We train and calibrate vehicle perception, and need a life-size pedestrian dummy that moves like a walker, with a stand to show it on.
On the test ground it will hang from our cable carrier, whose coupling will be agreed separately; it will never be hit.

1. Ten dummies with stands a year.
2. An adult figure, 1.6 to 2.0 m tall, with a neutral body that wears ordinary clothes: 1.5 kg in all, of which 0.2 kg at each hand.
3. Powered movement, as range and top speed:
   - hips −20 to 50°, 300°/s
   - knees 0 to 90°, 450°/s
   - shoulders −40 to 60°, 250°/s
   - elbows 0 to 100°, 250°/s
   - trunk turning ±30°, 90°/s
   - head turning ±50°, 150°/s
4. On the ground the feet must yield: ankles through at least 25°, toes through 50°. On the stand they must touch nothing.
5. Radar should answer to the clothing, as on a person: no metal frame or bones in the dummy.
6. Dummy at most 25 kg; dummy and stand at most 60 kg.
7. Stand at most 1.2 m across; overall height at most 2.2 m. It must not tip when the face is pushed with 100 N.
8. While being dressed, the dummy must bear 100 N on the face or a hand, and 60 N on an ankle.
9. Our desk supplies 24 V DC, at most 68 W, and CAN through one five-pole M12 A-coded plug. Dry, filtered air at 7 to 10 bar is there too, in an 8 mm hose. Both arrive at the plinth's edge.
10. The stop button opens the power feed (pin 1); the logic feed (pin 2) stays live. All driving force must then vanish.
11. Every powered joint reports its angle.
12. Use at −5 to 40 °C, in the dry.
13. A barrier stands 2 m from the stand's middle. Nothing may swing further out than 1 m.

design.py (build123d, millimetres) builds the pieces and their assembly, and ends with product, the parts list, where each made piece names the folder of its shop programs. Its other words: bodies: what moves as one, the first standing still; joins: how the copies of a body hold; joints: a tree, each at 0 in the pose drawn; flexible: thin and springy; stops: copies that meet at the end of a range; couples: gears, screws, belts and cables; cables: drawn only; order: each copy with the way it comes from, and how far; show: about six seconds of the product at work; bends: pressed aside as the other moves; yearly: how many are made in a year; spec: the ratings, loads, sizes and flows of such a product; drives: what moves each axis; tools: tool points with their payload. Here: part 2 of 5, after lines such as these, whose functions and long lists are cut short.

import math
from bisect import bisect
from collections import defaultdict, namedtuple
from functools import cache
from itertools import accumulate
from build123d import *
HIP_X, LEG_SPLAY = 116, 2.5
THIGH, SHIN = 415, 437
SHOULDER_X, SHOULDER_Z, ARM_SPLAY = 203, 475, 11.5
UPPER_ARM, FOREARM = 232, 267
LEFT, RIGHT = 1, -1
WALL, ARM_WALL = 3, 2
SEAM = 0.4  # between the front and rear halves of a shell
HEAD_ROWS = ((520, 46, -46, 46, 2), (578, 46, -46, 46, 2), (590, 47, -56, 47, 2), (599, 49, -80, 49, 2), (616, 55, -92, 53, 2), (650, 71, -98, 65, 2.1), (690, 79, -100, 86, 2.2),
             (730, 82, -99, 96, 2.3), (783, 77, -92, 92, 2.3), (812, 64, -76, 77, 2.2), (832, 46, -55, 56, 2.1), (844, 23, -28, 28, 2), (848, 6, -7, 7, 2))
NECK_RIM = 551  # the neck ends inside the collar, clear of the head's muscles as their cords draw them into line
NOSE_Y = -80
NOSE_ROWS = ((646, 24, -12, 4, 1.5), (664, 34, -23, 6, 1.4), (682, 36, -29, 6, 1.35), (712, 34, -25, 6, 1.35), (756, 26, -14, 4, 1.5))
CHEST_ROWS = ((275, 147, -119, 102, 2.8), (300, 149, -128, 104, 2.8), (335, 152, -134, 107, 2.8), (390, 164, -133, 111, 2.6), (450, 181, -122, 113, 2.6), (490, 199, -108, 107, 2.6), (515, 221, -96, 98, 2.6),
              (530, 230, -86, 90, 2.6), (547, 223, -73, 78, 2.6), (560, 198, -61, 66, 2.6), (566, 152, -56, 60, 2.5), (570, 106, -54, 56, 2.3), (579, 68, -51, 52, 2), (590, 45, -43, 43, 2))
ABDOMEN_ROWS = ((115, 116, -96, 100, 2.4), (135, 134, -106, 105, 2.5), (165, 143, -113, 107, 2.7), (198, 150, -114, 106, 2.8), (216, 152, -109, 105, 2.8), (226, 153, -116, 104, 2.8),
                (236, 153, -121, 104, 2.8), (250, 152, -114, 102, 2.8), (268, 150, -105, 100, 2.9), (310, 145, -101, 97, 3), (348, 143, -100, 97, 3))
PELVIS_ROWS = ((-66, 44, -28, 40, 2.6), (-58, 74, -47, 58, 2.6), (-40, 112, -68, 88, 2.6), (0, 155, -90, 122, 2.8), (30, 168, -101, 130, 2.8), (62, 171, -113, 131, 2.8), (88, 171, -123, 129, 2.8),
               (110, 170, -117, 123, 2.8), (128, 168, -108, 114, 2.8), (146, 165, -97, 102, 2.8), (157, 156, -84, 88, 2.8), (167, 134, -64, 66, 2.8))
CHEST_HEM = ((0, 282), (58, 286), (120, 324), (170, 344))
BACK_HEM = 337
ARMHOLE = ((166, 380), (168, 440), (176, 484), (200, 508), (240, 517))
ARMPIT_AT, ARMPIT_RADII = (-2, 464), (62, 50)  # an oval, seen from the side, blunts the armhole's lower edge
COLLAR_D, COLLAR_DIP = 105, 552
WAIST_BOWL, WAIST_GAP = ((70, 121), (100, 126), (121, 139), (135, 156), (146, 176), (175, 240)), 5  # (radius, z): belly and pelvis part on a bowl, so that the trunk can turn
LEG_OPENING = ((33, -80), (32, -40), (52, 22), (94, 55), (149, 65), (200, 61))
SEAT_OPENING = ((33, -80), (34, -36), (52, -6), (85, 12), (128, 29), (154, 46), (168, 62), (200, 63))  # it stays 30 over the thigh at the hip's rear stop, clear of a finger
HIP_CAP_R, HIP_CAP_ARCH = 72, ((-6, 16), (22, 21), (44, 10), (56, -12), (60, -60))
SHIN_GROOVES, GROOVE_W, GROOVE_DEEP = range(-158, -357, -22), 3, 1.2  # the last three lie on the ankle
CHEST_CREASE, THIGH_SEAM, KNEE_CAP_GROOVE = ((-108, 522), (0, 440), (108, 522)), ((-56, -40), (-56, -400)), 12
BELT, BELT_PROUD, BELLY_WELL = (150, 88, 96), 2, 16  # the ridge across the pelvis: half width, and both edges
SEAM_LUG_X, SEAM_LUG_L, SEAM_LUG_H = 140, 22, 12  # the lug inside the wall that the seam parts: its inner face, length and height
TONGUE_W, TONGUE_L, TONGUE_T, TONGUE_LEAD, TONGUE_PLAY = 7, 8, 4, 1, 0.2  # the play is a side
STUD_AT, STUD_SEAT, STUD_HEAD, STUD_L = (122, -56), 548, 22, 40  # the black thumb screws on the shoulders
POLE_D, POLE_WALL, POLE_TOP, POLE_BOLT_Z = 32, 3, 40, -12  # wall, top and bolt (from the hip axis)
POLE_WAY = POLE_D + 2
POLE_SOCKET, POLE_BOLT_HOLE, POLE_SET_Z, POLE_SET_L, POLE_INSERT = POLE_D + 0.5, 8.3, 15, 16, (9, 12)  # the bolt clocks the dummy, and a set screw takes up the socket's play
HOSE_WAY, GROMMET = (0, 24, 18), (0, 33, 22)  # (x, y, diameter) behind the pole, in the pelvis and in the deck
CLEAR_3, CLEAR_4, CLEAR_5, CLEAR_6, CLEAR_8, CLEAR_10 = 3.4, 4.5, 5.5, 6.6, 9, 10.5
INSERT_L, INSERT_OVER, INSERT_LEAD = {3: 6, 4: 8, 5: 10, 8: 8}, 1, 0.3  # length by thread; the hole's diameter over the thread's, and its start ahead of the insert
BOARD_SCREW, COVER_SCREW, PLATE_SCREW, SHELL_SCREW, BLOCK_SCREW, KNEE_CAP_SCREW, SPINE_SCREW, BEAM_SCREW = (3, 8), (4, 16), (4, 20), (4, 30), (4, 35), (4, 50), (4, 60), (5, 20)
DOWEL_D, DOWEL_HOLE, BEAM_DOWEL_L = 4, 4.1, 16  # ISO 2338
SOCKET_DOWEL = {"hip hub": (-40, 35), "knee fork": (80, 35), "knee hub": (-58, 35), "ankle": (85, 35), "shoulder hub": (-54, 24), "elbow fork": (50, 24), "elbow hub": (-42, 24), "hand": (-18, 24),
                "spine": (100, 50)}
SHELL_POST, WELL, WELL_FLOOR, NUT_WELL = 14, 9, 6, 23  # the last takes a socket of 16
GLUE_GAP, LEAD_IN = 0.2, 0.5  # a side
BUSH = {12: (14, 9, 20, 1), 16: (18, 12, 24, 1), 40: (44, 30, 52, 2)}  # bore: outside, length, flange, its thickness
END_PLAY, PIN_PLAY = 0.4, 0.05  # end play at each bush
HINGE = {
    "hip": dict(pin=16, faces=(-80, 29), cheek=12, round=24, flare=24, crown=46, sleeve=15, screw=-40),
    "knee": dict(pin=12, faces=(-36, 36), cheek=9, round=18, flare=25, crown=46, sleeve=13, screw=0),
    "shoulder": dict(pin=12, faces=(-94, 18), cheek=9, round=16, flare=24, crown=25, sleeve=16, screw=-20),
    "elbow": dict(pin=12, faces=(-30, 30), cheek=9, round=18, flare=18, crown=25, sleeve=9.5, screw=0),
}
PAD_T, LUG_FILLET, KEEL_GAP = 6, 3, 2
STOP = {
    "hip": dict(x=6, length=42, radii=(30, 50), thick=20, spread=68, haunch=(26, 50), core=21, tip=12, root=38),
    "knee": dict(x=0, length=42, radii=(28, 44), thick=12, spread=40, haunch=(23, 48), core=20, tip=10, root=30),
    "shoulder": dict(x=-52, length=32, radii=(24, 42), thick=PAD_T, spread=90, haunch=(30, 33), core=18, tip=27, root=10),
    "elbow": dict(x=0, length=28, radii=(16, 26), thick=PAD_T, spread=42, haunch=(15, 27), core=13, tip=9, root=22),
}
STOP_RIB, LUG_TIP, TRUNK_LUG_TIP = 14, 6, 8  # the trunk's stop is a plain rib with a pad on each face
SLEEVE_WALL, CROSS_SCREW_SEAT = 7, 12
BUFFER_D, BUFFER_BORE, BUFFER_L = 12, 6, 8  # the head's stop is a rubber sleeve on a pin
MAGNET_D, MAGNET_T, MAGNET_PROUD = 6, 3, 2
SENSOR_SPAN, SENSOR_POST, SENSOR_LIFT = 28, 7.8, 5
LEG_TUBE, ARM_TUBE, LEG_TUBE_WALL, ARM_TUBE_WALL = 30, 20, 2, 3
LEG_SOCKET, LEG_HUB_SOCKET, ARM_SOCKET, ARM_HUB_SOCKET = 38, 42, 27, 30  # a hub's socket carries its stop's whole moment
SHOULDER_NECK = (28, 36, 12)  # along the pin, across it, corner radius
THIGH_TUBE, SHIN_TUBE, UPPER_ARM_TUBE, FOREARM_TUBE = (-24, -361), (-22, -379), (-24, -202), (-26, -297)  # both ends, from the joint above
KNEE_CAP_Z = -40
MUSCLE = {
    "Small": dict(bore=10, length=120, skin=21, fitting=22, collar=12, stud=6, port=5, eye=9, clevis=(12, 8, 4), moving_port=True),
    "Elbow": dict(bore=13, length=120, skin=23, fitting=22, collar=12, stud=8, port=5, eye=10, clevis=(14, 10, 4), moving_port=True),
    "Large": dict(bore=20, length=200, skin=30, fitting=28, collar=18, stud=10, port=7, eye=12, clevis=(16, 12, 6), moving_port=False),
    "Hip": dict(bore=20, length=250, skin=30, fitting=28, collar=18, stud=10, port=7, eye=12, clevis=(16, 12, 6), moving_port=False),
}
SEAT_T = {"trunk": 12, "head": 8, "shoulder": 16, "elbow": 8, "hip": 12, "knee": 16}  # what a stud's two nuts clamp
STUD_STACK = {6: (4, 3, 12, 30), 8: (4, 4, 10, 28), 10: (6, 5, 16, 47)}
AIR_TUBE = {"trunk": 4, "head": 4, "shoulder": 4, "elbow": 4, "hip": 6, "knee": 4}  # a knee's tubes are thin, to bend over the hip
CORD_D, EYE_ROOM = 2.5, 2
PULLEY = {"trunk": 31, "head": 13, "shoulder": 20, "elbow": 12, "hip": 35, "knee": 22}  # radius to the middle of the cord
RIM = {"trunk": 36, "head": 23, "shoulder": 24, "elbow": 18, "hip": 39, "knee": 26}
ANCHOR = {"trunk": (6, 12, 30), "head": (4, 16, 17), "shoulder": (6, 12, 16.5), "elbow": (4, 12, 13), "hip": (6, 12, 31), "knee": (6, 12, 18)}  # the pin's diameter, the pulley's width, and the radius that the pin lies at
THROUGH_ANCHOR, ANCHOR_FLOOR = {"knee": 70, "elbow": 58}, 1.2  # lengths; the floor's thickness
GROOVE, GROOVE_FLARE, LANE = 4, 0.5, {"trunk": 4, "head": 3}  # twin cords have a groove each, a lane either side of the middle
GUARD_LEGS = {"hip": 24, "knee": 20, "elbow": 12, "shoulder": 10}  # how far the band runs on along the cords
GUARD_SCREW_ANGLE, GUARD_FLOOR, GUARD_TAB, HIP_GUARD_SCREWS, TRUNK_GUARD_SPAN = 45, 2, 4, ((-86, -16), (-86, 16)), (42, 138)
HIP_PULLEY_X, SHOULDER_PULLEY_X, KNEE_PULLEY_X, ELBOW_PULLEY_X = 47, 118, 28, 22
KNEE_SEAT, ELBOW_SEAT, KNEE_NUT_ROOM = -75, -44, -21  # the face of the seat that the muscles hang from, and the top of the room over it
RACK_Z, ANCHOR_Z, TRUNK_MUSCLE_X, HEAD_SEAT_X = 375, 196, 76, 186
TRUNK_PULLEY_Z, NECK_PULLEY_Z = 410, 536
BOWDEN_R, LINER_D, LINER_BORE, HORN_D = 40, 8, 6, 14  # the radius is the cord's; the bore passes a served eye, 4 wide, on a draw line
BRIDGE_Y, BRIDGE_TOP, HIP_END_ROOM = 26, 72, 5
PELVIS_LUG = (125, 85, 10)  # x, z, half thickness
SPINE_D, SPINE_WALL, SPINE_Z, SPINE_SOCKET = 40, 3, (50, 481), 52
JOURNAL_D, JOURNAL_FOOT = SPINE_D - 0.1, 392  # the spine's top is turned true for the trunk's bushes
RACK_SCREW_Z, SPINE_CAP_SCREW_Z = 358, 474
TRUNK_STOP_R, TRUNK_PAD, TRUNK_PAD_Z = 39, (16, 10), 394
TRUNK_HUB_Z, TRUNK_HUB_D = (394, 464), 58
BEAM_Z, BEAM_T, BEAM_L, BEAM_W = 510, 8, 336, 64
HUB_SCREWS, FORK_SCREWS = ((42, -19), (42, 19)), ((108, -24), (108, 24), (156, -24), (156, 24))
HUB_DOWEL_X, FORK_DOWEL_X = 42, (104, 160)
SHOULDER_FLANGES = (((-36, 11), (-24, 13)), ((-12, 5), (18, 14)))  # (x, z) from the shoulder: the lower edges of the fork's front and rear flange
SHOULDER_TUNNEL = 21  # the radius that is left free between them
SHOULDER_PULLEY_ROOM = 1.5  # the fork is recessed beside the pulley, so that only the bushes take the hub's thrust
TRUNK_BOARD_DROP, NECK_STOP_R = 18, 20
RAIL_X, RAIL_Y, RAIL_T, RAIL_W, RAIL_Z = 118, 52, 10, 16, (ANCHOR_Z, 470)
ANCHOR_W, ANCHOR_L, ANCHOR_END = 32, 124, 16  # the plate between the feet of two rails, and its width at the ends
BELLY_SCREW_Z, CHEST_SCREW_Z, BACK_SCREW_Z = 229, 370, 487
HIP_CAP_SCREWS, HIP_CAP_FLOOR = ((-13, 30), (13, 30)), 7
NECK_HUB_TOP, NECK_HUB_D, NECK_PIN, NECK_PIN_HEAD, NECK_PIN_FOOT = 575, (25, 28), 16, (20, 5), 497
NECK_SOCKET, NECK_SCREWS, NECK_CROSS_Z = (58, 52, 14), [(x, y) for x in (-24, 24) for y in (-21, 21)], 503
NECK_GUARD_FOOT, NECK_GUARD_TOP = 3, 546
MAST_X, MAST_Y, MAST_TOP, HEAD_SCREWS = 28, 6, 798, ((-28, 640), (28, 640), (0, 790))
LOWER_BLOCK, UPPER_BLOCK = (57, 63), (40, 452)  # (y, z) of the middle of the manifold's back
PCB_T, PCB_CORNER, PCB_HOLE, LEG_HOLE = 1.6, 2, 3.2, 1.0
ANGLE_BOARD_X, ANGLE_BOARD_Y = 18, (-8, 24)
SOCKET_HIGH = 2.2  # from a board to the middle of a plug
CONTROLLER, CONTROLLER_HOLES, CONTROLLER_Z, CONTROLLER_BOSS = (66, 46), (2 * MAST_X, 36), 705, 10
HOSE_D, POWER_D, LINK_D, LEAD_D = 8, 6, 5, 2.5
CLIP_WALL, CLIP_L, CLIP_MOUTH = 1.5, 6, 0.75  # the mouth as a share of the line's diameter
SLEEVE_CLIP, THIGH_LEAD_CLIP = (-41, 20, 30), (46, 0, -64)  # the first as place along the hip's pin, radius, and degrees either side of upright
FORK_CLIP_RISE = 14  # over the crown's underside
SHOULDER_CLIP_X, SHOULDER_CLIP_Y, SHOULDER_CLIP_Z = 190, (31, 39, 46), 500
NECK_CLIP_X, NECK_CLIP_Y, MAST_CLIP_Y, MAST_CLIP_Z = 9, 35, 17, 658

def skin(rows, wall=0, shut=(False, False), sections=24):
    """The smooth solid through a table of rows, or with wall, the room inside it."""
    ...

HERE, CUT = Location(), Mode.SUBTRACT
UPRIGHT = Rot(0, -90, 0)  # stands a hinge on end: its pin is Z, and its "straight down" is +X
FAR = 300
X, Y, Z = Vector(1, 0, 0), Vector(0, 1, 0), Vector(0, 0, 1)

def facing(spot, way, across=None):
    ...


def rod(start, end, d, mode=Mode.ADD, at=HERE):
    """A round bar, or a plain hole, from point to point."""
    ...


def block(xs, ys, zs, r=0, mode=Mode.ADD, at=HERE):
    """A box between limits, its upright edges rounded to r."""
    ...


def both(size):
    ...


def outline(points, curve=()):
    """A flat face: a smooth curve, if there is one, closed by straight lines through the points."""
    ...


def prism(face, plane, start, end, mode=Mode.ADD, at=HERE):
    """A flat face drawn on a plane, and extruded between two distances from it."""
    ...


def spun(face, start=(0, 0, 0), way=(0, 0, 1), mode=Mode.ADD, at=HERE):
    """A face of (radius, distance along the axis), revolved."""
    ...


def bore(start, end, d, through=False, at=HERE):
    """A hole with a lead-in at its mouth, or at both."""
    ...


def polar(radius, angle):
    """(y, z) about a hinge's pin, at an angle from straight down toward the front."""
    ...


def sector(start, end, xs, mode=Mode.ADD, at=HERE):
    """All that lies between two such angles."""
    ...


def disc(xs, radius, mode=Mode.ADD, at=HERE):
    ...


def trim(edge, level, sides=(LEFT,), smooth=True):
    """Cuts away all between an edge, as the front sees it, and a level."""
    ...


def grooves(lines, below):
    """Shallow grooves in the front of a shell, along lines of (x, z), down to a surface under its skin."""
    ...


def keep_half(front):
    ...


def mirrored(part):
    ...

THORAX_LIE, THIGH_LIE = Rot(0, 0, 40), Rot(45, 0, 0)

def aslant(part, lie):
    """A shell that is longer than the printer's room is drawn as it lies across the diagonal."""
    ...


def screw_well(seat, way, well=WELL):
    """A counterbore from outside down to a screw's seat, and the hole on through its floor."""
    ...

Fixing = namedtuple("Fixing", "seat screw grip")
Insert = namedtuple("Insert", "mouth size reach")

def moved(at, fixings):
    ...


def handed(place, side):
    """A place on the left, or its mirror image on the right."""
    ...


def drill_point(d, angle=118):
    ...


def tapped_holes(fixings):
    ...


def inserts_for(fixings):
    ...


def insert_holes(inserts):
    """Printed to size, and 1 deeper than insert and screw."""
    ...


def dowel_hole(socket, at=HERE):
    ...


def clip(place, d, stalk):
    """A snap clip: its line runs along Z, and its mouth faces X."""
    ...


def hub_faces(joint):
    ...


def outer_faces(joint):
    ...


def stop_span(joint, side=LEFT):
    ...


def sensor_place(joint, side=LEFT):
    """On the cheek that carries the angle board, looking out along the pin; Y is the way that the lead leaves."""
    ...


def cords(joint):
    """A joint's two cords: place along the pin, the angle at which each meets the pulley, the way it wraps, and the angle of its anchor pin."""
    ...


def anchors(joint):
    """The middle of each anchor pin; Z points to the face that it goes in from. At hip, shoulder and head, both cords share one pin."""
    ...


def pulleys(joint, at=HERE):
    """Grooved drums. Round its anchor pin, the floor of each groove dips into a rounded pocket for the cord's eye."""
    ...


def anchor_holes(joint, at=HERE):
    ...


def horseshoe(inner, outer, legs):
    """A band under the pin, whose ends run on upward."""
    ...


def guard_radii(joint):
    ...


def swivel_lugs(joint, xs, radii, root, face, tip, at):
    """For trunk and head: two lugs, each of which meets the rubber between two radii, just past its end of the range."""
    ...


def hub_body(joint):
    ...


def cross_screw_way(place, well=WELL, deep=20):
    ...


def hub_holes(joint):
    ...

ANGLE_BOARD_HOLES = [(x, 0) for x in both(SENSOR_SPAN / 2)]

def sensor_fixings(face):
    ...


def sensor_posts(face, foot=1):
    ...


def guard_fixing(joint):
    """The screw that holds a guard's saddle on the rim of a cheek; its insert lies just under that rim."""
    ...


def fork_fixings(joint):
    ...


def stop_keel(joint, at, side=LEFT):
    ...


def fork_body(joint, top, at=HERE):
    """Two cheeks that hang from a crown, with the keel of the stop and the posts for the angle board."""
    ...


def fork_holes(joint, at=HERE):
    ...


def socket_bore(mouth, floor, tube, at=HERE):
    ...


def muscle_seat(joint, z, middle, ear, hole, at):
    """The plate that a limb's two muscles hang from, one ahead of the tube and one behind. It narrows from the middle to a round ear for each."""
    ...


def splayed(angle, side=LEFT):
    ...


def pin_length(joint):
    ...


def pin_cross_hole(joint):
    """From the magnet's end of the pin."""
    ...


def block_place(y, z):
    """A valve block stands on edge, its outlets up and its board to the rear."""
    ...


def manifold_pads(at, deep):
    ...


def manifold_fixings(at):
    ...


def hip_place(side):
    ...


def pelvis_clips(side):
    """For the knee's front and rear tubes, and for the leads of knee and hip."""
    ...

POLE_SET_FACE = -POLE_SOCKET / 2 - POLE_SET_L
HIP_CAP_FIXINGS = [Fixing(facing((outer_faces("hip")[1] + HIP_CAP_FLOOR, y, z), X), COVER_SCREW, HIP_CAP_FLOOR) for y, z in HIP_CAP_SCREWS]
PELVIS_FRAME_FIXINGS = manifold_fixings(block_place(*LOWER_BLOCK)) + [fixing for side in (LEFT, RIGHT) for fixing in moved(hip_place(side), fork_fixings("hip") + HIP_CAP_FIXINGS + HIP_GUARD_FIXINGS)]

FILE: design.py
def make_pelvis_frame():
    hip = HINGE["hip"]
    inner, outer, crown = HIP_X + hip["faces"][0], HIP_X + outer_faces("hip")[1], hip["crown"]
    lug_x, lug_z, lug_y = PELVIS_LUG
    with BuildPart() as frame:
        block(both(inner), both(BRIDGE_Y), (-BRIDGE_Y, BRIDGE_TOP))
        rod((0, 0, -40), (0, 0, 0), POLE_D + 12)
        rod((0, 0, POLE_SET_Z), (0, POLE_SET_FACE, POLE_SET_Z), 18)
        prism(outline([(-outer, 40), (-outer + 12, 40), (-outer + 12, crown), (outer - 12, crown), (outer - 12, 40), (outer, 40), (outer - 20, BRIDGE_TOP), (20 - outer, BRIDGE_TOP)]), Plane.XZ, *both(BRIDGE_Y))
        rod((0, 0, BRIDGE_TOP), (0, 0, SPINE_Z[0] + 70), SPINE_SOCKET)
        for side in (LEFT, RIGHT):
            at = hip_place(side)
            disc((hip["faces"][1], outer_faces("hip")[1]), hip["round"], at=at)
            block((hip["faces"][1], outer_faces("hip")[1]), both(hip["flare"]), (0, 41), at=at)
            sensor_posts(at * sensor_place("hip"))
            stop_keel("hip", Pos(side * HIP_X, 0, 0), side)
            block((side * (lug_x - 8), side * (lug_x + 8)), both(lug_y), (BRIDGE_TOP, lug_z + 10), 2)
            for places, d in zip(pelvis_clips(side), (AIR_TUBE["knee"], LEAD_D)):
                for place in places:
                    clip(place, d, abs(place.position.Y) - hip["flare"] + 1)
            rod((side * TRUNK_MUSCLE_X, 0, crown), (side * TRUNK_MUSCLE_X, 0, BRIDGE_TOP - SEAT_T["trunk"]), NUT_WELL, CUT)
            rod((side * TRUNK_MUSCLE_X, 0, crown), (side * TRUNK_MUSCLE_X, 0, BRIDGE_TOP), CLEAR_10, CUT)
            rod((side * lug_x, -lug_y, lug_z), (side * lug_x, lug_y, lug_z), CLEAR_4, CUT)
            for y in both(PULLEY["hip"]):  # room for a muscle's end as the stop gives
                rod((side * HIP_PULLEY_X, y, BRIDGE_TOP - HIP_END_ROOM), (side * HIP_PULLEY_X, y, BRIDGE_TOP), MUSCLE["Hip"]["fitting"] + 3, CUT)
            fork_holes("hip", at)
        manifold_pads(block_place(*LOWER_BLOCK), LOWER_BLOCK[0] - BRIDGE_Y + 4)
        disc(both(inner - 1), BUSH[hip["pin"]][0] / 2, CUT)
        bore((0, 0, -40), (0, 0, POLE_TOP), POLE_SOCKET)
        socket_bore(SPINE_Z[0] + 70, SPINE_Z[0], SPINE_D)
        dowel_hole("spine")
        rod((0, -BRIDGE_Y, POLE_BOLT_Z), (0, BRIDGE_Y, POLE_BOLT_Z), POLE_BOLT_HOLE, CUT)
        rod((0, 0, POLE_SET_Z), (0, POLE_SET_FACE, POLE_SET_Z), POLE_INSERT[0], CUT)
        insert_holes(inserts_for(PELVIS_FRAME_FIXINGS))
    return frame.part


def tube(d, wall, ends, holes=()):
    """A length of tube between two heights, drilled across; holes are (height, diameter, direction)."""
    with BuildPart() as part:
        with BuildSketch(Plane.XY.offset(min(ends))):
            Circle(d / 2)
            Circle(d / 2 - wall, mode=CUT)
        extrude(amount=max(ends) - min(ends))
        for z, size, way in holes:
            rod(Z * z - way * d, Z * z + way * d, size, CUT)
    return part.part


def tube_holes(sockets, screws=(), saddles=None):
    """sockets: each that the tube is bonded in, with the height of its joint."""
    holes = [*((z + SOCKET_DOWEL[socket][0], DOWEL_HOLE, Y) for socket, z in sockets.items()), *((z, CLEAR_4, Y) for z in screws)]
    return holes + [(saddles.heights[1], DOWEL_HOLE, X)] if saddles else holes


SPINE_HOLES = tube_holes({"spine": 0}, (RACK_SCREW_Z, SPINE_CAP_SCREW_Z))


def make_spine():
    r, top = JOURNAL_D / 2, SPINE_Z[1]
    with BuildPart() as spine:
        add(tube(SPINE_D, SPINE_WALL, SPINE_Z, SPINE_HOLES))
        spun(outline([(r, JOURNAL_FOOT), (SPINE_D, JOURNAL_FOOT), (SPINE_D, top), (r - LEAD_IN, top), (r, top - LEAD_IN)]), mode=CUT)
    return spine.part


def horn_place(side):
    """The foot of the quarter bend that leads a trunk cord from its muscle to its lane; X points along the cord."""
    lane, meets, *_ = cords("trunk")[0 if side == LEFT else 1]
    foot = Vector(side * TRUNK_MUSCLE_X, 0, 0)
    toward = (UPRIGHT * Pos(0, *polar(PULLEY["trunk"], meets))).position - foot
    return Plane(foot + Vector(0, 0, TRUNK_PULLEY_Z + lane - BOWDEN_R), x_dir=toward.normalized(), z_dir=(0, 0, 1)).location


def quarter_bend(d, mode=Mode.ADD, at=HERE):
    """The cord lies on the inside of the bend, so the liner's axis runs outside it."""
    revolve(at * Pos((CORD_D - LINER_BORE) / 2, 0, 0) * Face(Wire.make_circle(d / 2)), Axis((BOWDEN_R, 0, 0), (0, 1, 0)).located(at), 90, mode=mode)


TRUNK_PIVOT, NECK_PIVOT = (Pos(0, 0, z) * UPRIGHT for z in (TRUNK_PULLEY_Z, NECK_PULLEY_Z))


def make_muscle_rack():
    hip, (inner, outer) = PULLEY["hip"], guard_radii("trunk")
    guard = (RACK_Z - TRUNK_PULLEY_Z, LANE["trunk"] + ANCHOR["trunk"][1] / 2)
    collar = (RACK_SCREW_Z - 13, TRUNK_HUB_Z[0] - BUSH[SPINE_D][3])
    with BuildPart() as rack:
        with BuildSketch(Plane.XY.offset(RACK_Z)):
            RectangleRounded(2 * HIP_PULLEY_X + 30, 2 * hip + 30, 15)
            SlotCenterToCenter(2 * TRUNK_MUSCLE_X - 8, 30)
            with GridLocations(2 * HIP_PULLEY_X, 2 * hip, 2, 2):
                Circle(CLEAR_10 / 2, mode=CUT)
        extrude(amount=SEAT_T["hip"])
        with BuildPart():  # the guard of the trunk's cords
            disc(guard, outer, at=TRUNK_PIVOT)
            disc(guard, inner, CUT, TRUNK_PIVOT)
            sector(*TRUNK_GUARD_SPAN, guard, Mode.INTERSECT, TRUNK_PIVOT)
        rod((0, 0, collar[0]), (0, 0, collar[1]), SPINE_SOCKET + 2)
        spun(outline([(0, RACK_Z - 12), (SPINE_SOCKET / 2, RACK_Z - 12), (46, RACK_Z), (0, RACK_Z)]))
        block(both(STOP_RIB / 2), (TRUNK_STOP_R - TRUNK_PAD[0] / 2 - 1, hip + 15), (RACK_Z, TRUNK_PAD_Z + TRUNK_PAD[1] / 2))
        for side in (LEFT, RIGHT):
            at = horn_place(side)
            quarter_bend(HORN_D, at=at)
            prism(outline([(6, 9), (BOWDEN_R - 1, 9), (BOWDEN_R - 1, BOWDEN_R - 3), (22, BOWDEN_R - 5), (9, 25)]), Plane.XZ, *both(3), at=at)
            quarter_bend(LINER_D + 2 * GLUE_GAP, CUT, at)
        bore((0, 0, collar[0]), (0, 0, collar[1]), SPINE_D + 2 * GLUE_GAP, through=True)
        spine_screw_way(RACK_SCREW_Z)
    return rack.part


SPINE_BOSS = SPINE_SOCKET / 2 + 11


def spine_fixing(z):
    """A screw that passes through the spine from the front, into a boss behind it."""
    seat = SPINE_SOCKET / 2 - 2
    return Fixing(facing((0, -seat, z), -Y), SPINE_SCREW, seat + SPINE_BOSS - INSERT_L[SPINE_SCREW[0]])


def spine_insert(z):
    """Set from the boss's rear, so that the screw draws it further in."""
    return Insert(facing((0, SPINE_BOSS, z), Y), SPINE_SCREW[0], 0)


def spine_screw_way(z):
    rod((0, SPINE_SOCKET / 2 - 2, z), (0, SPINE_BOSS, z), 11)
    rod((0, 0, 0), (0, 0, SPINE_SOCKET), WELL, CUT, spine_fixing(z).seat)
    rod((0, SPINE_BOSS, z), (0, -SPINE_SOCKET, z), CLEAR_4, CUT)
    insert_holes([spine_insert(z)])


TRUNK_SENSOR_Z = BEAM_Z - TRUNK_BOARD_DROP - PCB_T - SENSOR_LIFT


def make_spine_cap():
    """Keeps the trunk down on the spine, and carries its magnet."""
    foot, top = TRUNK_HUB_Z[1] + BUSH[SPINE_D][3] + 2 * END_PLAY, TRUNK_SENSOR_Z + MAGNET_PROUD
    r = SPINE_SOCKET / 2 + 1
    with BuildPart() as cap:
        spun(outline([(0, foot), (r, foot), (r, TRUNK_SENSOR_Z - 3), (r - 2, TRUNK_SENSOR_Z - 1), (7, TRUNK_SENSOR_Z - 1), (6, top), (0, top)]))
        socket_bore(foot, SPINE_Z[1], JOURNAL_D)
        rod((0, 0, top - MAGNET_T), (0, 0, top), MAGNET_D + 2 * GLUE_GAP, CUT)
        spine_screw_way(SPINE_CAP_SCREW_Z)
    return cap.part


def beam_fixings(spots):
    return [Fixing(Pos(x, y, BEAM_Z + BEAM_T), BEAM_SCREW, BEAM_T) for x, y in spots]


BEAM_DOWEL_DEEP = BEAM_DOWEL_L - BEAM_T + 1


def beam_dowel_holes(xs):
    for x in xs:
        spun(outline([(0, 0), (DOWEL_HOLE / 2, 0), (DOWEL_HOLE / 2, BEAM_DOWEL_DEEP), (0, BEAM_DOWEL_DEEP + drill_point(DOWEL_HOLE))]), (x, 0, BEAM_Z), -Z, CUT)


HUB_FIXINGS = beam_fixings((side * x, y) for side in (LEFT, RIGHT) for x, y in HUB_SCREWS)
TRUNK_HUB_FIXINGS = HUB_FIXINGS + manifold_fixings(block_place(*UPPER_BLOCK))


def make_trunk_hub():
    z0, z1 = TRUNK_HUB_Z
    y, z = UPPER_BLOCK
    pin, length, _ = ANCHOR["trunk"]
    with BuildPart() as hub:
        rod((0, 0, z0), (0, 0, z1), TRUNK_HUB_D)
        pulleys("trunk", TRUNK_PIVOT)
        swivel_lugs("trunk", (-TRUNK_PAD[1] / 2, TRUNK_PULLEY_Z + 10 - TRUNK_PAD_Z), (TRUNK_HUB_D / 2, TRUNK_STOP_R + TRUNK_PAD[0] / 2), 26, STOP_RIB / 2 + PAD_T, TRUNK_LUG_TIP,
                    Pos(0, 0, TRUNK_PAD_Z) * UPRIGHT)
        rod((0, 0, RACK_Z), (0, 0, z0), TRUNK_HUB_D - 1, CUT)
        block(both(85), (y - 14, y - 7), (z - 8, z + 10))
        manifold_pads(block_place(y, z), 16)
        for side in (LEFT, RIGHT):
            ear = [(20, z1 - 36), (50, z1 - 12), (50, BEAM_Z), (32, BEAM_Z), (32, z1 - 2), (20, z1 - 2)]
            prism(outline([(side * x, h) for x, h in ear]), Plane.XZ, *both(27))
            rod((side * 28, 0, z1 + 18), (side * 52, 0, z1 + 18), 26, CUT)
        anchor_holes("trunk", TRUNK_PIVOT)
        for anchor in anchors("trunk"):  # a flute to put each pin in by, and one for a drift
            rod((0, 0, length / 2), (0, 0, z1 - z0), pin + 1.4, CUT, TRUNK_PIVOT * anchor)
            rod((0, 0, 0), (0, 0, z0 - z1), pin / 2, CUT, TRUNK_PIVOT * anchor)
        insert_holes(inserts_for(TRUNK_HUB_FIXINGS))
        beam_dowel_holes(both(HUB_DOWEL_X))
        bore((0, 0, z0), (0, 0, z1), BUSH[SPINE_D][0], through=True)  # H7 for the bushes
    return hub.part


def beam_holes():
    """(x, y, diameter, how it is made) in the shoulder beam."""
    pairs = [*((*spot, CLEAR_5, "drilled") for spot in HUB_SCREWS + FORK_SCREWS), (*STUD_AT, 6, "tapped"), *((x, 0, DOWEL_D, "reamed") for x in (HUB_DOWEL_X, *FORK_DOWEL_X))]
    neck = [(0, 0, NECK_PIN, "reamed"), (0, -NECK_STOP_R, BUFFER_BORE + 0.1, "drilled"), *((*spot, CLEAR_4, "drilled") for spot in NECK_SCREWS)]
    return [*neck, *((side * x, *rest) for x, *rest in pairs for side in (LEFT, RIGHT))]


def make_shoulder_beam():
    with BuildPart() as beam:
        with BuildSketch() as shape:
            RectangleRounded(BEAM_L, BEAM_W, 8)
            with Locations(*((x, STUD_AT[1] / 2) for x in both(STUD_AT[0]))):
                SlotCenterToCenter(-STUD_AT[1], 20, rotation=90)
            fillet([corner for corner in shape.vertices() if abs(corner.Y + BEAM_W / 2) < 0.1 and abs(abs(corner.X) - STUD_AT[0]) < 11], 5)
            for x, y, d, _ in beam_holes():
                with Locations((x, y)):
                    Circle(d / 2, mode=CUT)
        extrude(amount=BEAM_T)
    return beam.part


def rail_pocket(y, mouth, floor, at=HERE):
    block(both((RAIL_T + 2 * GLUE_GAP) / 2), (y - RAIL_W / 2 - GLUE_GAP, y + RAIL_W / 2 + GLUE_GAP), (mouth, floor), mode=CUT, at=at)


RAIL_SOCKET = (RAIL_T / 2 + 3.5, RAIL_Y - RAIL_W / 2 - 3.5, RAIL_Y + RAIL_W / 2 + 3.5, 30)  # half width, y0, y1, depth
SHOULDER_PLACE = Pos(SHOULDER_X, 0, SHOULDER_Z)
BACK_FIXING = Fixing(facing((RAIL_X, RAIL_SOCKET[2] + WELL_FLOOR, BACK_SCREW_Z), Y), COVER_SCREW, WELL_FLOOR)
SHOULDER_FORK_FIXINGS = [*beam_fixings(FORK_SCREWS), BACK_FIXING, *moved(SHOULDER_PLACE, fork_fixings("shoulder"))]
SHOULDER_CLIPS = [facing((SHOULDER_CLIP_X, y, SHOULDER_CLIP_Z), X, -Z) for y in SHOULDER_CLIP_Y]  # the elbow's two tubes, and its lead


@cache
def make_left_shoulder_fork():
    """Drawn in the torso's coordinates. It carries the arm, two rails and the seat of a head muscle, and a hood guards the shoulder's cords."""
    at, h = SHOULDER_PLACE, HINGE["shoulder"]
    x0, x1 = (SHOULDER_X + x for x in outer_faces("shoulder"))
    shelf, r = SHOULDER_Z + h["crown"], h["flare"]
    half, y0, y1, deep = RAIL_SOCKET
    hood, (inner, outer), hem = (h["faces"][0], SHOULDER_PULLEY_X - SHOULDER_X + ANCHOR["shoulder"][1] / 2), guard_radii("shoulder"), -GUARD_LEGS["shoulder"]
    with BuildPart() as fork:
        prism(outline([(x0, -30), (BEAM_L / 2, -30), (x1 - 12, -r), (x1, -r), (x1, r), (x1 - 12, r), (BEAM_L / 2, 30), (x0, 30)]), Plane.XY, SHOULDER_Z, BEAM_Z)
        disc(both(FAR), SHOULDER_TUNNEL, CUT, at)  # a flange each side of the hub makes a channel of the shelf, which keeps the two bushes in line
        for way, edge in zip((-1, 1), SHOULDER_FLANGES):
            prism(outline([*edge, (FAR, edge[-1][1]), (FAR, -FAR), (-FAR, -FAR), (-FAR, edge[0][1])]), Plane.XZ, 0, -way * FAR, CUT, at)
        block((-FAR, hood[1]), both(FAR), (-FAR, h["crown"]), mode=CUT, at=at)
        fork_body("shoulder", shelf - SHOULDER_Z + 1, at)
        block((x0, x0 + h["cheek"]), both(y1), (SHOULDER_Z - 10, BEAM_Z))
        block((x0, RAIL_X + half), both(y1), (shelf, BEAM_Z))
        for way in (-1, 1):
            block((RAIL_X - half, RAIL_X + half), (way * y0, way * y1), (RAIL_Z[1] - deep, shelf))
            block((x0, RAIL_X), (way * y0, way * y1), (SHOULDER_Z - 10, shelf))
            rail_pocket(way * RAIL_Y, RAIL_Z[1] - deep, RAIL_Z[1], Pos(RAIL_X, 0, 0))
        block(hood, both(outer), (hem, h["crown"]), at=at)
        disc((hood[0], hood[1] + ANCHOR_FLOOR + SHOULDER_PULLEY_ROOM), inner, CUT, at)
        block(hood, both(inner), (hem, 0), mode=CUT, at=at)
        with BuildPart(mode=CUT):  # under the bush's flange, the outer cheek is bevelled to clear the hub's splayed neck
            land, rim = BUSH[h["pin"]][2] / 2, h["flare"]
            spun(outline([(land, 0), (rim, 0), (rim, (rim - land) * math.tan(math.radians(ARM_SPLAY)))]), (h["faces"][1], 0, 0), X, at=at)
            block(both(FAR), both(FAR), (0, FAR), mode=CUT, at=at)
        y, seat = PULLEY["head"], HEAD_SEAT_X + SEAT_T["head"]
        block((HEAD_SEAT_X, seat), (y - 13, y + 11), (BEAM_Z, NECK_PULLEY_Z + 9))
        for edge in (y - 13, y + 8):
            prism(outline([(seat, BEAM_Z), (seat + 16, BEAM_Z), (seat, NECK_PULLEY_Z + 6)]), Plane.XZ, -edge - 3, -edge)
        rod((HEAD_SEAT_X, y, NECK_PULLEY_Z), (seat, y, NECK_PULLEY_Z), CLEAR_6, CUT)
        block([SHOULDER_CLIP_X + x for x in both(CLIP_L / 2)], (r, SHOULDER_CLIP_Y[-1] + LEAD_D / 2 + CLIP_WALL), (SHOULDER_CLIP_Z + 4, SHOULDER_CLIP_Z + 8))
        for place, d in zip(SHOULDER_CLIPS, (AIR_TUBE["elbow"], AIR_TUBE["elbow"], LEAD_D)):
            clip(place, d, 5)
        for x, y in FORK_SCREWS:
            rod((x, y, BEAM_Z), (x, y, shelf - 8), 11.5)
        rod((*STUD_AT, BEAM_Z), (*STUD_AT, shelf), CLEAR_6 + 1, CUT)
        insert_holes(inserts_for(SHOULDER_FORK_FIXINGS))
        beam_dowel_holes(FORK_DOWEL_X)
        fork_holes("shoulder", at)
    return fork.part


def make_right_shoulder_fork():
    return mirrored(make_left_shoulder_fork())


RAIL_FIXING = Fixing(facing((0, 0, ANCHOR_Z - SEAT_T["shoulder"]), -Z), SHELL_SCREW, SEAT_T["shoulder"])


@cache
def make_torso_rail():
    with BuildPart() as rail:
        block(both(RAIL_T / 2), both(RAIL_W / 2), RAIL_Z)
        for z in (BELLY_SCREW_Z, CHEST_SCREW_Z):
            rod((-RAIL_T, 0, z), (RAIL_T, 0, z), 4, CUT)
        tapped_holes([RAIL_FIXING])
    return rail.part


ANCHOR_HOLES = {CLEAR_10: [(0, y) for y in both(PULLEY["shoulder"])], CLEAR_4: [(0, y) for y in both(RAIL_Y)]}


@cache
def make_muscle_anchor():
    """A laminate plate that a shoulder's muscles pull against the feet of two rails: 33 MPa with both at 950 N."""
    edge = [(ANCHOR_END / 2, -ANCHOR_L / 2), (ANCHOR_W / 2, -30), (ANCHOR_W / 2, 30), (ANCHOR_END / 2, ANCHOR_L / 2)]
    with BuildPart() as anchor:
        with BuildSketch() as shape:
            Polygon(*edge, *((-x, -y) for x, y in edge), align=None)
            fillet(shape.vertices(), 3)
            for d, spots in ANCHOR_HOLES.items():
                with Locations(*spots):
                    Circle(d / 2, mode=CUT)
        extrude(amount=-SEAT_T["shoulder"])
    return anchor.part


# ======== Neck and head

NECK_HUB_FOOT = BEAM_Z + BEAM_T + BUSH[NECK_PIN][3]
NECK_PIN_TOP = NECK_HUB_TOP + 2 * END_PLAY + NECK_PIN_HEAD[1]
NECK_SENSOR = Pos(0, 0, NECK_PIN_TOP - MAGNET_PROUD) * Rot(0, 0, 180)
NECK_CROSS_SCREW = facing((0, -CROSS_SCREW_SEAT, NECK_CROSS_Z), -Y)
CONTROLLER_SCREWS = [(x, y) for x in both(CONTROLLER_HOLES[0] / 2) for y in both(CONTROLLER_HOLES[1] / 2)]


def controller_place(way):
    return facing((0, way * CONTROLLER_BOSS, CONTROLLER_Z), Y * way, X * -way)


def controller_fixings(way):
    return [Fixing(controller_place(way) * Pos(x, y, PCB_T), BOARD_SCREW, PCB_T) for x, y in CONTROLLER_SCREWS]


def mast_clips(way):
    """Under a controller's socket: one for its link, and one for the lead of the head's angle board."""
    return [facing((x, way * MAST_CLIP_Y, MAST_CLIP_Z), Z, Y * way) for x in (0, NECK_CLIP_X)]


NECK_HUB_FIXINGS = controller_fixings(1) + controller_fixings(-1) + sensor_fixings(NECK_SENSOR)

def make_neck_hub():
    """The hub, and on it a mast for the controllers and the head's shells."""
    with BuildPart() as hub:
        rod((0, 0, NECK_HUB_FOOT), (0, 0, NECK_PULLEY_Z), NECK_HUB_D[0])
        rod((0, 0, NECK_PULLEY_Z), (0, 0, NECK_HUB_TOP), NECK_HUB_D[1])
        pulleys("head", NECK_PIVOT)
        swivel_lugs("head", (0, NECK_PULLEY_Z - ANCHOR["head"][1] / 2 - NECK_HUB_FOOT), (8, NECK_STOP_R + 2.5), 17, BUFFER_D / 2, LUG_TIP, Pos(0, 0, NECK_HUB_FOOT + 0.5) * UPRIGHT)
        with BuildSketch(Plane.XZ):
            Polygon((-10, NECK_HUB_TOP - 24), (10, NECK_HUB_TOP - 24), (MAST_X + 6, NECK_HUB_TOP - 6), (MAST_X + 6, MAST_TOP), (-MAST_X - 6, MAST_TOP), (-MAST_X - 6, NECK_HUB_TOP - 6), align=None)
            with Locations((0, NECK_HUB_TOP)):
                RectangleRounded(2 * MAST_X - 12, MAST_TOP - 16 - NECK_HUB_TOP, 3, align=(Align.CENTER, Align.MIN), mode=CUT)
            with Locations(*HEAD_SCREWS):
                Circle(CLEAR_4 / 2, mode=CUT)
        extrude(amount=MAST_Y, both=True)
        for x, z in CONTROLLER_SCREWS:
            rod((x, -CONTROLLER_BOSS, CONTROLLER_Z + z), (x, CONTROLLER_BOSS, CONTROLLER_Z + z), SENSOR_POST)
        for way in (-1, 1):
            block(both(MAST_X), (way * (MAST_Y - 1), way * (MAST_CLIP_Y - 3.5)), [MAST_CLIP_Z + z for z in both(CLIP_L / 2)])
            for place, d in zip(mast_clips(way), (LINK_D, LEAD_D)):
                clip(place, d, 5)
        sensor_posts(NECK_SENSOR, NECK_SENSOR.position.Z - NECK_HUB_TOP + 1)
        rod((0, 0, NECK_HUB_TOP), (0, 0, MAST_CLIP_Z + CLIP_L), NECK_PIN_HEAD[0] + 1, CUT)  # the pin's way in
        for x, y in ANGLE_BOARD_HOLES:  # ways for hot tip and driver
            rod((x, y, MAST_TOP), (x, y, CONTROLLER_Z), CLEAR_6, CUT)
        insert_holes(inserts_for(NECK_HUB_FIXINGS))
        anchor_holes("head", NECK_PIVOT)
        bore((0, 0, NECK_HUB_FOOT), (0, 0, NECK_HUB_TOP), BUSH[NECK_PIN][0], through=True)  # H7 for the bushes
    return hub.part


def neck_pin_profile():
    """(radius, z) from the foot to the top of the head."""
    shank, head, under = (NECK_PIN - PIN_PLAY) / 2, NECK_PIN_HEAD[0] / 2, NECK_PIN_TOP - NECK_PIN_HEAD[1]
    return [(shank - LEAD_IN, NECK_PIN_FOOT), (shank, NECK_PIN_FOOT + LEAD_IN), (shank, under), (head, under), (head, NECK_PIN_TOP)]


def make_neck_pin():
    """Of one diameter through hub, beam and socket: 50 MPa for 100 N on the face. A cross screw clocks it, and with it the magnet in its head."""
    with BuildPart() as pin:
        spun(outline([(0, NECK_PIN_FOOT), *neck_pin_profile(), (0, NECK_PIN_TOP)]))
        rod((0, 0, NECK_PIN_TOP), (0, 0, NECK_PIN_TOP - MAGNET_T), MAGNET_D + 0.1, CUT)
        rod((0, -NECK_PIN, NECK_CROSS_Z), (0, NECK_PIN, NECK_CROSS_Z), 4, CUT)
    return pin.part


TRUNK_BOARD_POSTS = facing((0, 0, BEAM_Z - TRUNK_BOARD_DROP + SENSOR_LIFT), -Z, X)
NECK_FIXINGS = [Fixing(Pos(x, y, BEAM_Z + BEAM_T + NECK_GUARD_FOOT), PLATE_SCREW, BEAM_T + NECK_GUARD_FOOT) for x, y in NECK_SCREWS]
NECK_SOCKET_FIXINGS = NECK_FIXINGS + sensor_fixings(TRUNK_BOARD_POSTS)


def make_neck_socket():
    """Under the beam: it holds the foot of the neck's pin, and the trunk's angle board."""
    wide, deep, thick = NECK_SOCKET
    with BuildPart() as socket:
        block(both(wide / 2), both(deep / 2), (BEAM_Z - thick, BEAM_Z), 4)
        block(both(10), (ANGLE_BOARD_Y[1] - 9, deep), (BEAM_Z - thick, BEAM_Z), 2, CUT)  # room for the board's plug
        sensor_posts(TRUNK_BOARD_POSTS)
        insert_holes(inserts_for(NECK_SOCKET_FIXINGS))
        cross_screw_way(NECK_CROSS_SCREW)
        bore((0, 0, BEAM_Z), (0, 0, BEAM_Z - thick), NECK_PIN, through=True)  # H7 for the pin
    return socket.part


NECK_CLIPS = [facing((x, NECK_CLIP_Y, NECK_GUARD_TOP - CLIP_L / 2), Z, Y) for x in (-NECK_CLIP_X, 0, NECK_CLIP_X)]  # front link, rear link, lead


def make_neck_guard():
    """A cup round the head's pulley, with a window for each cord and a notch for the stop."""
    (inner, outer), foot, y = guard_radii("head"), BEAM_Z + BEAM_T, PULLEY["head"]
    with BuildPart() as guard:
        block(both(NECK_SOCKET[0] / 2), both(NECK_SOCKET[1] / 2 + 1), (foot, foot + NECK_GUARD_FOOT), 4)
        rod((0, 0, foot), (0, 0, NECK_GUARD_TOP), 2 * outer)
        for place, d in zip(NECK_CLIPS, (LINK_D, LINK_D, LEAD_D)):
            clip(place, d, NECK_CLIP_Y - inner + 2)
        bore((0, 0, NECK_GUARD_TOP), (0, 0, foot), 2 * inner)
        block(both(FAR), (y - 5, y + 5), (NECK_PULLEY_Z - 6, NECK_PULLEY_Z + 6), mode=CUT)
        block(both(BUFFER_D / 2 + 1.5), (0, -FAR), (foot, foot + BUFFER_L + 1), mode=CUT)
        for x, y in NECK_SCREWS:
            rod((x, y, foot), (x, y, foot + NECK_GUARD_FOOT), CLEAR_4, CUT)
    return guard.part


HEAD_FIXINGS = [Fixing(facing((x, MAST_Y + WELL_FLOOR, z), Y), SHELL_SCREW, 2 * MAST_Y + WELL_FLOOR) for x, z in HEAD_SCREWS]


@cache
def head_shell():
    with BuildPart() as head:
        add(skin(HEAD_ROWS, sections=44))
        add(Pos(0, NOSE_Y, 0) * skin(NOSE_ROWS, sections=12))
        with BuildPart(mode=CUT):
            add(skin(HEAD_ROWS, WALL, (False, True), 44))
            for x, z in HEAD_SCREWS:
                for way in (-1, 1):
                    rod((x, way * MAST_Y, z), (x, way * FAR, z), SHELL_POST, CUT)
        block(both(FAR), both(FAR), (0, NECK_RIM), mode=CUT)
        for x, z in HEAD_SCREWS:
            screw_well((x, MAST_Y + WELL_FLOOR, z), (0, 1, 0))
        insert_holes(inserts_for(HEAD_FIXINGS))
    return head.part


def half_of(shell, front):
    with BuildPart() as half:
        add(shell)
        keep_half(front)
    return half.part


def make_face():
    return half_of(head_shell(), True)


def make_skull():
    return half_of(head_shell(), False)


# ======== Torso shells

RAIL_FACE = RAIL_X + RAIL_T / 2


def rail_screws(z):
    """The seats of the four screws that go into the rails from the sides, and the way each faces."""
    return [((side * (RAIL_FACE + 3), way * RAIL_Y, z), (side, 0, 0)) for side in (LEFT, RIGHT) for way in (-1, 1)]


def posts_off(screws, floor, d=SHELL_POST):
    """Takes from a shell's room the posts that reach from the wall to the frame."""
    for seat, way in screws:
        rod(Vector(seat) - Vector(way) * floor, Vector(seat) + Vector(way) * (FAR / 2), d, CUT)


BACK_SCREWS = [(handed(BACK_FIXING.seat, side).position, Y) for side in (LEFT, RIGHT)]


@cache
def thorax_shell():
    with BuildPart() as thorax:
        add(skin(CHEST_ROWS, sections=40))
        with BuildPart(mode=CUT):
            add(skin(CHEST_ROWS, WALL, sections=40))
            posts_off(rail_screws(CHEST_SCREW_Z), 3)
            posts_off(BACK_SCREWS, WELL_FLOOR)
            for side in (LEFT, RIGHT):
                x, y = side * STUD_AT[0], STUD_AT[1]
                spun(outline([(0, 0), (7, 0), (7, STUD_SEAT - BEAM_Z - BEAM_T - 12), (14, STUD_SEAT - BEAM_Z - BEAM_T - 4), (14, 80), (0, 80)]), (x, y, BEAM_Z + BEAM_T), mode=CUT)
        for seat, way in rail_screws(CHEST_SCREW_Z) + BACK_SCREWS:
            screw_well(seat, way)
        rod((0, 0, COLLAR_DIP - 10), (0, 0, 2 * FAR), COLLAR_D, CUT)
        trim(ARMHOLE, FAR, (LEFT, RIGHT))
        with BuildSketch(Plane.YZ), Locations(ARMPIT_AT):
            Ellipse(*ARMPIT_RADII)
        extrude(amount=SHOULDER_X, both=True, mode=CUT)
    return thorax.part


@cache
def chest_shell():
    with BuildPart() as chest:
        add(thorax_shell())
        keep_half(True)
        trim([(-x, z) for x, z in CHEST_HEM[:0:-1]] + list(CHEST_HEM), 0, smooth=False)
        rod((0, 0, COLLAR_DIP + 46), (0, -FAR, COLLAR_DIP + 46), 92, CUT)
        grooves([CHEST_CREASE], skin(CHEST_ROWS, GROOVE_DEEP, sections=40))
        for side in (LEFT, RIGHT):
            x, y = side * STUD_AT[0], STUD_AT[1]
            rod((x, y, STUD_SEAT), (x, y, 2 * FAR), STUD_HEAD + 1, CUT)
            rod((x, y, BEAM_Z), (x, y, STUD_SEAT), CLEAR_6, CUT)
    return chest.part


def make_chest():
    return aslant(chest_shell(), THORAX_LIE)


@cache
def back_shell():
    with BuildPart() as back:
        add(thorax_shell())
        keep_half(False)
        block(both(FAR), both(FAR), (0, BACK_HEM), mode=CUT)
    return back.part


def make_back():
    return aslant(back_shell(), THORAX_LIE)


def waist_bowl(drop, mode):
    curve = [(r, z - drop) for r, z in WAIST_BOWL]
    spun(outline([(curve[-1][0], 2 * FAR), (0, 2 * FAR), (0, curve[0][1])], curve), mode=mode, at=Rot(0, 0, 40))


TONGUE_LEVEL = Pos(0, 0, BELLY_SCREW_Z)


@cache
def abdomen_shell():
    with BuildPart() as abdomen:
        add(skin(ABDOMEN_ROWS, sections=32))
        with BuildPart(mode=CUT):
            add(skin(ABDOMEN_ROWS, WALL, sections=32))
            posts_off(rail_screws(BELLY_SCREW_Z), 3, BELLY_WELL + 2 * WALL)
            for side in (LEFT, RIGHT):
                block((side * SEAM_LUG_X, side * FAR), both(SEAM_LUG_L / 2), both(SEAM_LUG_H / 2), mode=CUT, at=TONGUE_LEVEL)
            lip = [(r - WALL, z + 2) for r, z in WAIST_BOWL[2:]]  # where the bowl is steep, the wall turns in along it
            spun(outline([(FAR, lip[-1][1]), (FAR, 0), (lip[0][0], 0)], lip), mode=CUT, at=Rot(0, 0, 90))
        for seat, way in rail_screws(BELLY_SCREW_Z):
            screw_well(seat, way, BELLY_WELL)
        waist_bowl(0, Mode.INTERSECT)
    return abdomen.part


def make_belly():
    flank = [(-SEAM / 2, TONGUE_T / 2), (TONGUE_L - TONGUE_LEAD, TONGUE_T / 2), (TONGUE_L, TONGUE_T / 2 - TONGUE_LEAD)]
    with BuildPart() as belly:
        add(abdomen_shell())
        keep_half(True)
        for side in (LEFT, RIGHT):
            prism(outline(flank + [(y, -z) for y, z in flank[::-1]]), Plane.YZ, side * SEAM_LUG_X, side * (SEAM_LUG_X + TONGUE_W), at=TONGUE_LEVEL)
    return belly.part


def make_loin():
    with BuildPart() as loin:
        add(abdomen_shell())
        keep_half(False)
        for side in (LEFT, RIGHT):
            block((side * SEAM_LUG_X, side * (SEAM_LUG_X + TONGUE_W + TONGUE_LEAD)), (0, TONGUE_L + TONGUE_LEAD), both(TONGUE_T / 2 + TONGUE_PLAY), mode=CUT, at=TONGUE_LEVEL)
    return loin.part


PELVIS_FIXINGS = [Fixing(facing((x, PELVIS_LUG[2] + WELL_FLOOR, PELVIS_LUG[1]), Y), BLOCK_SCREW, 2 * PELVIS_LUG[2] + WELL_FLOOR) for x in both(PELVIS_LUG[0])]


@cache
def pelvis_shell():
    x, z, y = PELVIS_LUG
    with BuildPart() as pelvis:
        add(skin(PELVIS_ROWS, sections=28))
        with BuildPart():
            add(Pos(0, -BELT_PROUD, 0) * skin(PELVIS_ROWS, sections=28))
            block(both(BELT[0]), (0, -FAR), BELT[1:], mode=Mode.INTERSECT)
        with BuildPart(mode=CUT):
            add(skin(PELVIS_ROWS, WALL, (True, False), 28))
            posts_off([((side * x, way * y, z), (0, way, 0)) for side in (LEFT, RIGHT) for way in (-1, 1)], 0)
        for side in (LEFT, RIGHT):
            screw_well((side * x, y + WELL_FLOOR, z), (0, 1, 0))
        insert_holes(inserts_for(PELVIS_FIXINGS))
        waist_bowl(WAIST_GAP, CUT)
        rod((0, 0, -FAR), (0, 0, 0), POLE_WAY, CUT)
        rod((*HOSE_WAY[:2], -FAR), (*HOSE_WAY[:2], 0), HOSE_WAY[2], CUT)
    return pelvis.part


def pelvis_half(front, opening):
    with BuildPart() as half:
        add(pelvis_shell())
        keep_half(front)
        trim(opening, -100, (LEFT, RIGHT))
    return half.part


def make_pelvis_front():
    return pelvis_half(True, LEG_OPENING)


def make_pelvis_rear():
    return pelvis_half(False, SEAT_OPENING)


HIP_CAP_SEATS = [(fixing.seat.position, X) for fixing in HIP_CAP_FIXINGS]


@cache
def make_hip_cap():
    """A ball about the hip that the thigh's shell slides over."""
    with BuildPart() as cap:
        Sphere(HIP_CAP_R, rotation=(0, 0, 180))
        with BuildPart(mode=CUT):
            Sphere(HIP_CAP_R - WALL, rotation=(0, 0, 180))
            posts_off(HIP_CAP_SEATS, HIP_CAP_FLOOR)
        block((-FAR, HIP_CAP_ARCH[0][0]), both(FAR), both(FAR), mode=CUT)
        trim(HIP_CAP_ARCH, -100)
        block((-FAR, outer_faces("hip")[1] - 2), both(BRIDGE_Y + 1.5), (42, FAR), mode=CUT)
        for seat, way in HIP_CAP_SEATS:
            screw_well(seat, way)
    return cap.part


# ======== Hinges and limbs


@cache
def pivot_pin(joint):
    """Turns with its hub; the magnet lies in the end at z = 0."""
    r, length, z = (HINGE[joint]["pin"] - PIN_PLAY) / 2, pin_length(joint), -pin_cross_hole(joint)
    with BuildPart() as pin:
        rod((0, 0, 0), (0, 0, -length), 2 * r)
        chamfer(pin.edges().filter_by(GeomType.CIRCLE), LEAD_IN)
        rod((0, 0, 0), (0, 0, -MAGNET_T), MAGNET_D + 0.1, CUT)
        rod((0, -r, z), (0, r, z), 4, CUT)
    return pin.part


def make_hip_pin():
    return pivot_pin("hip")


def make_knee_pin():
    return pivot_pin("knee")


def make_shoulder_pin():
    return pivot_pin("shoulder")


def make_elbow_pin():
    return pivot_pin("elbow")


def sleeve_clips(side=LEFT):
    """On the hip hub, along its pin: for the knee's front and rear tubes."""
    x, radius, angle = SLEEVE_CLIP
    return [facing((side * x, *polar(radius, a)), X * side, (0, *polar(1, a))) for a in (180 - angle, 180 + angle)]


def thigh_clip(side=LEFT):
    """On the hip hub, in the thigh's own frame: for the knee's lead."""
    return handed(facing(THIGH_LEAD_CLIP, Z, X), side)


@cache
def make_hip_hub():
    """The knee's muscles bend its seat with 10 MPa at most."""
    leg = splayed(LEG_SPLAY)
    with BuildPart() as hub:
        hub_body("hip")
        for angle in (45, 135, 225, 315):
            rod((hub_faces("hip")[0], *polar(PULLEY["hip"] - 11, angle)), (HIP_PULLEY_X - HIP_X + 8, *polar(PULLEY["hip"] - 11, angle)), 12, CUT)
        for x, y in cord_places("knee"):  # room to put on the muscles' nuts
            rod((x, y, KNEE_SEAT), (x, y, KNEE_NUT_ROOM), NUT_WELL, CUT, leg)
        rod((0, 0, -4), (0, 0, KNEE_SEAT), LEG_HUB_SOCKET, at=leg)
        for place in sleeve_clips():
            clip(place, AIR_TUBE["knee"], SLEEVE_WALL)
        clip(leg * thigh_clip(), LEAD_D, THIGH_LEAD_CLIP[0] - LEG_SOCKET / 2)
        muscle_seat("knee", KNEE_SEAT, 50, 30, CLEAR_10, leg)
        spun(outline([(0, 0), (25, 0), (LEG_SOCKET / 2 - 1, 12), (0, 12)]), (0, 0, KNEE_SEAT + SEAT_T["knee"]), at=leg)
        socket_bore(KNEE_SEAT, THIGH_TUBE[0], LEG_TUBE, leg)
        dowel_hole("hip hub", leg)
        hub_holes("hip")
    return hub.part


@cache
def make_shoulder_hub():
    arm, x, y = splayed(ARM_SPLAY), ELBOW_PULLEY_X, PULLEY["elbow"]
    mouth, m, (pin, width, _) = ELBOW_SEAT - 20, MUSCLE["Elbow"], ANCHOR["shoulder"]
    with BuildPart() as hub:
        hub_body("shoulder")
        for anchor in anchors("shoulder"):  # a flute in the sleeve's end, to put the anchor pin in by
            rod((0, 0, width / 2), (0, 0, width), pin + 1.4, CUT, anchor)
        block(both(SHOULDER_NECK[0] / 2), both(SHOULDER_NECK[1] / 2), (0, ELBOW_SEAT), SHOULDER_NECK[2], at=arm)
        rod((0, 0, ELBOW_SEAT + 1), (0, 0, mouth), ARM_HUB_SOCKET, at=arm)
        muscle_seat("elbow", ELBOW_SEAT, 28, 28, CLEAR_8, arm)
        for way in (-1, 1):  # a cup round each muscle's top fitting, with a window for the thin nut's spanner
            rod((way * x, way * y, ELBOW_SEAT), (way * x, way * y, mouth), 27.5, at=arm)
            rod((way * x, way * y, ELBOW_SEAT), (way * x, way * y, mouth), m["fitting"] + 1.5, CUT, arm)
            block((way * (x - 2), way * FAR), both(FAR), (ELBOW_SEAT, ELBOW_SEAT - STUD_STACK[m["stud"]][1] - 2), mode=CUT, at=arm)
        socket_bore(mouth, UPPER_ARM_TUBE[0], ARM_TUBE, arm)
        dowel_hole("shoulder hub", arm)
        hub_holes("shoulder")
    return hub.part


def fork_clip(joint):
    """Over the socket of a knee's or an elbow's angle board."""
    return facing((outer_faces(joint)[1] + SENSOR_LIFT + PCB_T + SOCKET_HIGH, 0, HINGE[joint]["crown"] + FORK_CLIP_RISE), Z, X)


def cord_places(joint):
    """(x, y) of the two cords as they run down a limb."""
    return [(x, polar(PULLEY[joint], meets)[0]) for x, meets, *_ in cords(joint)]


def limb_fork(joint, cheek_top, socket, tube_d, floor, mouth, cord_way):
    """All of a knee's or an elbow's fork but its crown."""
    h, face, held = HINGE[joint], outer_faces(joint)[1], fork_clip(joint).position
    fork_body(joint, cheek_top)
    rod((0, 0, h["crown"] + 1), (0, 0, mouth), socket)
    socket_bore(mouth, floor, tube_d)
    dowel_hole(f"{joint} fork")
    block((face - 4, face), both(LEAD_D / 2 + CLIP_WALL), (h["crown"], held.Z + CLIP_L / 2))
    clip(fork_clip(joint), LEAD_D, held.X - face + 1)
    for x, y in cord_places(joint):
        bore((x, y, RIM[joint] + 1), (x, y, mouth), cord_way)
    fork_holes(joint)
    insert_holes(inserts_for(fork_fixings(joint)))


@cache
def make_knee_fork():
    crown = HINGE["knee"]["crown"]
    with BuildPart() as fork:
        block(outer_faces("knee"), both(31), (crown, crown + 14), 5)
        limb_fork("knee", crown + 1, LEG_SOCKET, LEG_TUBE, THIGH + THIGH_TUBE[1], 100, 10)
    return fork.part


@cache
def make_elbow_fork():
    """The crown is cut down under each muscle, whose clevis runs into it with 1.5 of room all round."""
    h, face, low, step, ridge = HINGE["elbow"], outer_faces("elbow")[1], RIM["elbow"] + 2, 34, 45
    half = [(stop_span("elbow")[1] + 1.5, h["crown"]), (stop_span("elbow")[1] + 1.5, low), (face, low), (face, step), (ARM_SOCKET / 2 + 1, ridge)]
    with BuildPart() as fork:
        prism(outline(half + [(-x, z) for x, z in half[::-1]]), Plane.XZ, *both(h["round"] + 1))
        for x, y in cord_places("elbow"):
            reach = MUSCLE["Elbow"]["fitting"] / 2 + 0.5
            block((x - math.copysign(reach, x), math.copysign(FAR, x)), (y - math.copysign(reach, y), math.copysign(FAR, y)), (step, FAR), reach, CUT)
        limb_fork("elbow", step - 1, ARM_SOCKET, ARM_TUBE, UPPER_ARM + UPPER_ARM_TUBE[1], 62, MUSCLE["Elbow"]["clevis"][0] + 3)
    return fork.part


@cache
def limb_guard(joint):
    """Goes on from below, and sits on the rim of a cheek."""
    h, (inner, outer), screw = HINGE[joint], guard_radii(joint), guard_fixing(joint)
    cheek = h["faces"][1], outer_faces(joint)[1]
    with BuildPart() as guard:
        prism(horseshoe(inner, outer, GUARD_LEGS[joint]), Plane.YZ, cords(joint)[1][0] - ANCHOR[joint][1] / 2, cheek[0])
        prism(horseshoe(h["round"], outer, 0), Plane.YZ, *cheek)
        rod((0, 0, 0), (0, 0, outer), 6.2, CUT, screw.seat)
        rod((0, 0, 0), (0, 0, -GUARD_FLOOR - 1), CLEAR_3, CUT, screw.seat)
    return guard.part


def make_knee_guard():
    return limb_guard("knee")


def make_elbow_guard():
    return limb_guard("elbow")


@cache
def make_hip_guard():
    """Goes on from below, and is screwed to the underside of the pelvis frame."""
    (inner, outer), face, tab = guard_radii("hip"), HINGE["hip"]["faces"][0], (-BRIDGE_Y - GUARD_TAB, -BRIDGE_Y)
    x, y = HIP_GUARD_SCREWS[1]
    with BuildPart() as guard:
        disc((face, face + GUARD_TAB), outer)
        block(both(FAR), both(FAR), (tab[1], FAR), mode=CUT)
        prism(horseshoe(inner, outer, GUARD_LEGS["hip"]), Plane.YZ, face, HIP_PULLEY_X - HIP_X + ANCHOR["hip"][1] / 2)
        block((x - 5, face + 2), both(y + 6), tab, 2)
        for x, y in HIP_GUARD_SCREWS:
            rod((x, y, tab[0]), (x, y, tab[1]), CLEAR_4, CUT)
    return guard.part


KNEE_CAP_FIXING = Fixing(facing((0, LEG_HUB_SOCKET / 2 - 1, KNEE_CAP_Z), Y), KNEE_CAP_SCREW, LEG_HUB_SOCKET - 1)


@cache
def make_knee_hub():
    mouth = SHIN_TUBE[0] - 48
    with BuildPart() as hub:
        hub_body("knee")
        rod((0, 0, -6), (0, 0, mouth), LEG_HUB_SOCKET)
        socket_bore(mouth, SHIN_TUBE[0], LEG_TUBE)
        rod((0, -LEG_HUB_SOCKET, KNEE_CAP_Z), (0, LEG_HUB_SOCKET, KNEE_CAP_Z), CLEAR_4, CUT)
        rod((0, 0, 0), (0, 0, LEG_HUB_SOCKET), WELL, CUT, KNEE_CAP_FIXING.seat)
        dowel_hole("knee hub")
        hub_holes("knee")
    return hub.part


@cache
def make_elbow_hub():
    mouth = FOREARM_TUBE[0] - 34
    with BuildPart() as hub:
        hub_body("elbow")
        disc(both(ELBOW_PULLEY_X - ANCHOR["elbow"][1] / 2), STOP["elbow"]["core"])
        block(stop_span("elbow"), (0, ARM_HUB_SOCKET / 2 + 1), (-4, FOREARM_TUBE[0] - 4), 4)  # a heel, from the rear lug down to the socket
        rod((0, 0, FOREARM_TUBE[0] + 4), (0, 0, mouth), ARM_HUB_SOCKET)
        socket_bore(mouth, FOREARM_TUBE[0], ARM_TUBE)
        dowel_hole("elbow hub")
        hub_holes("elbow")
    return hub.part
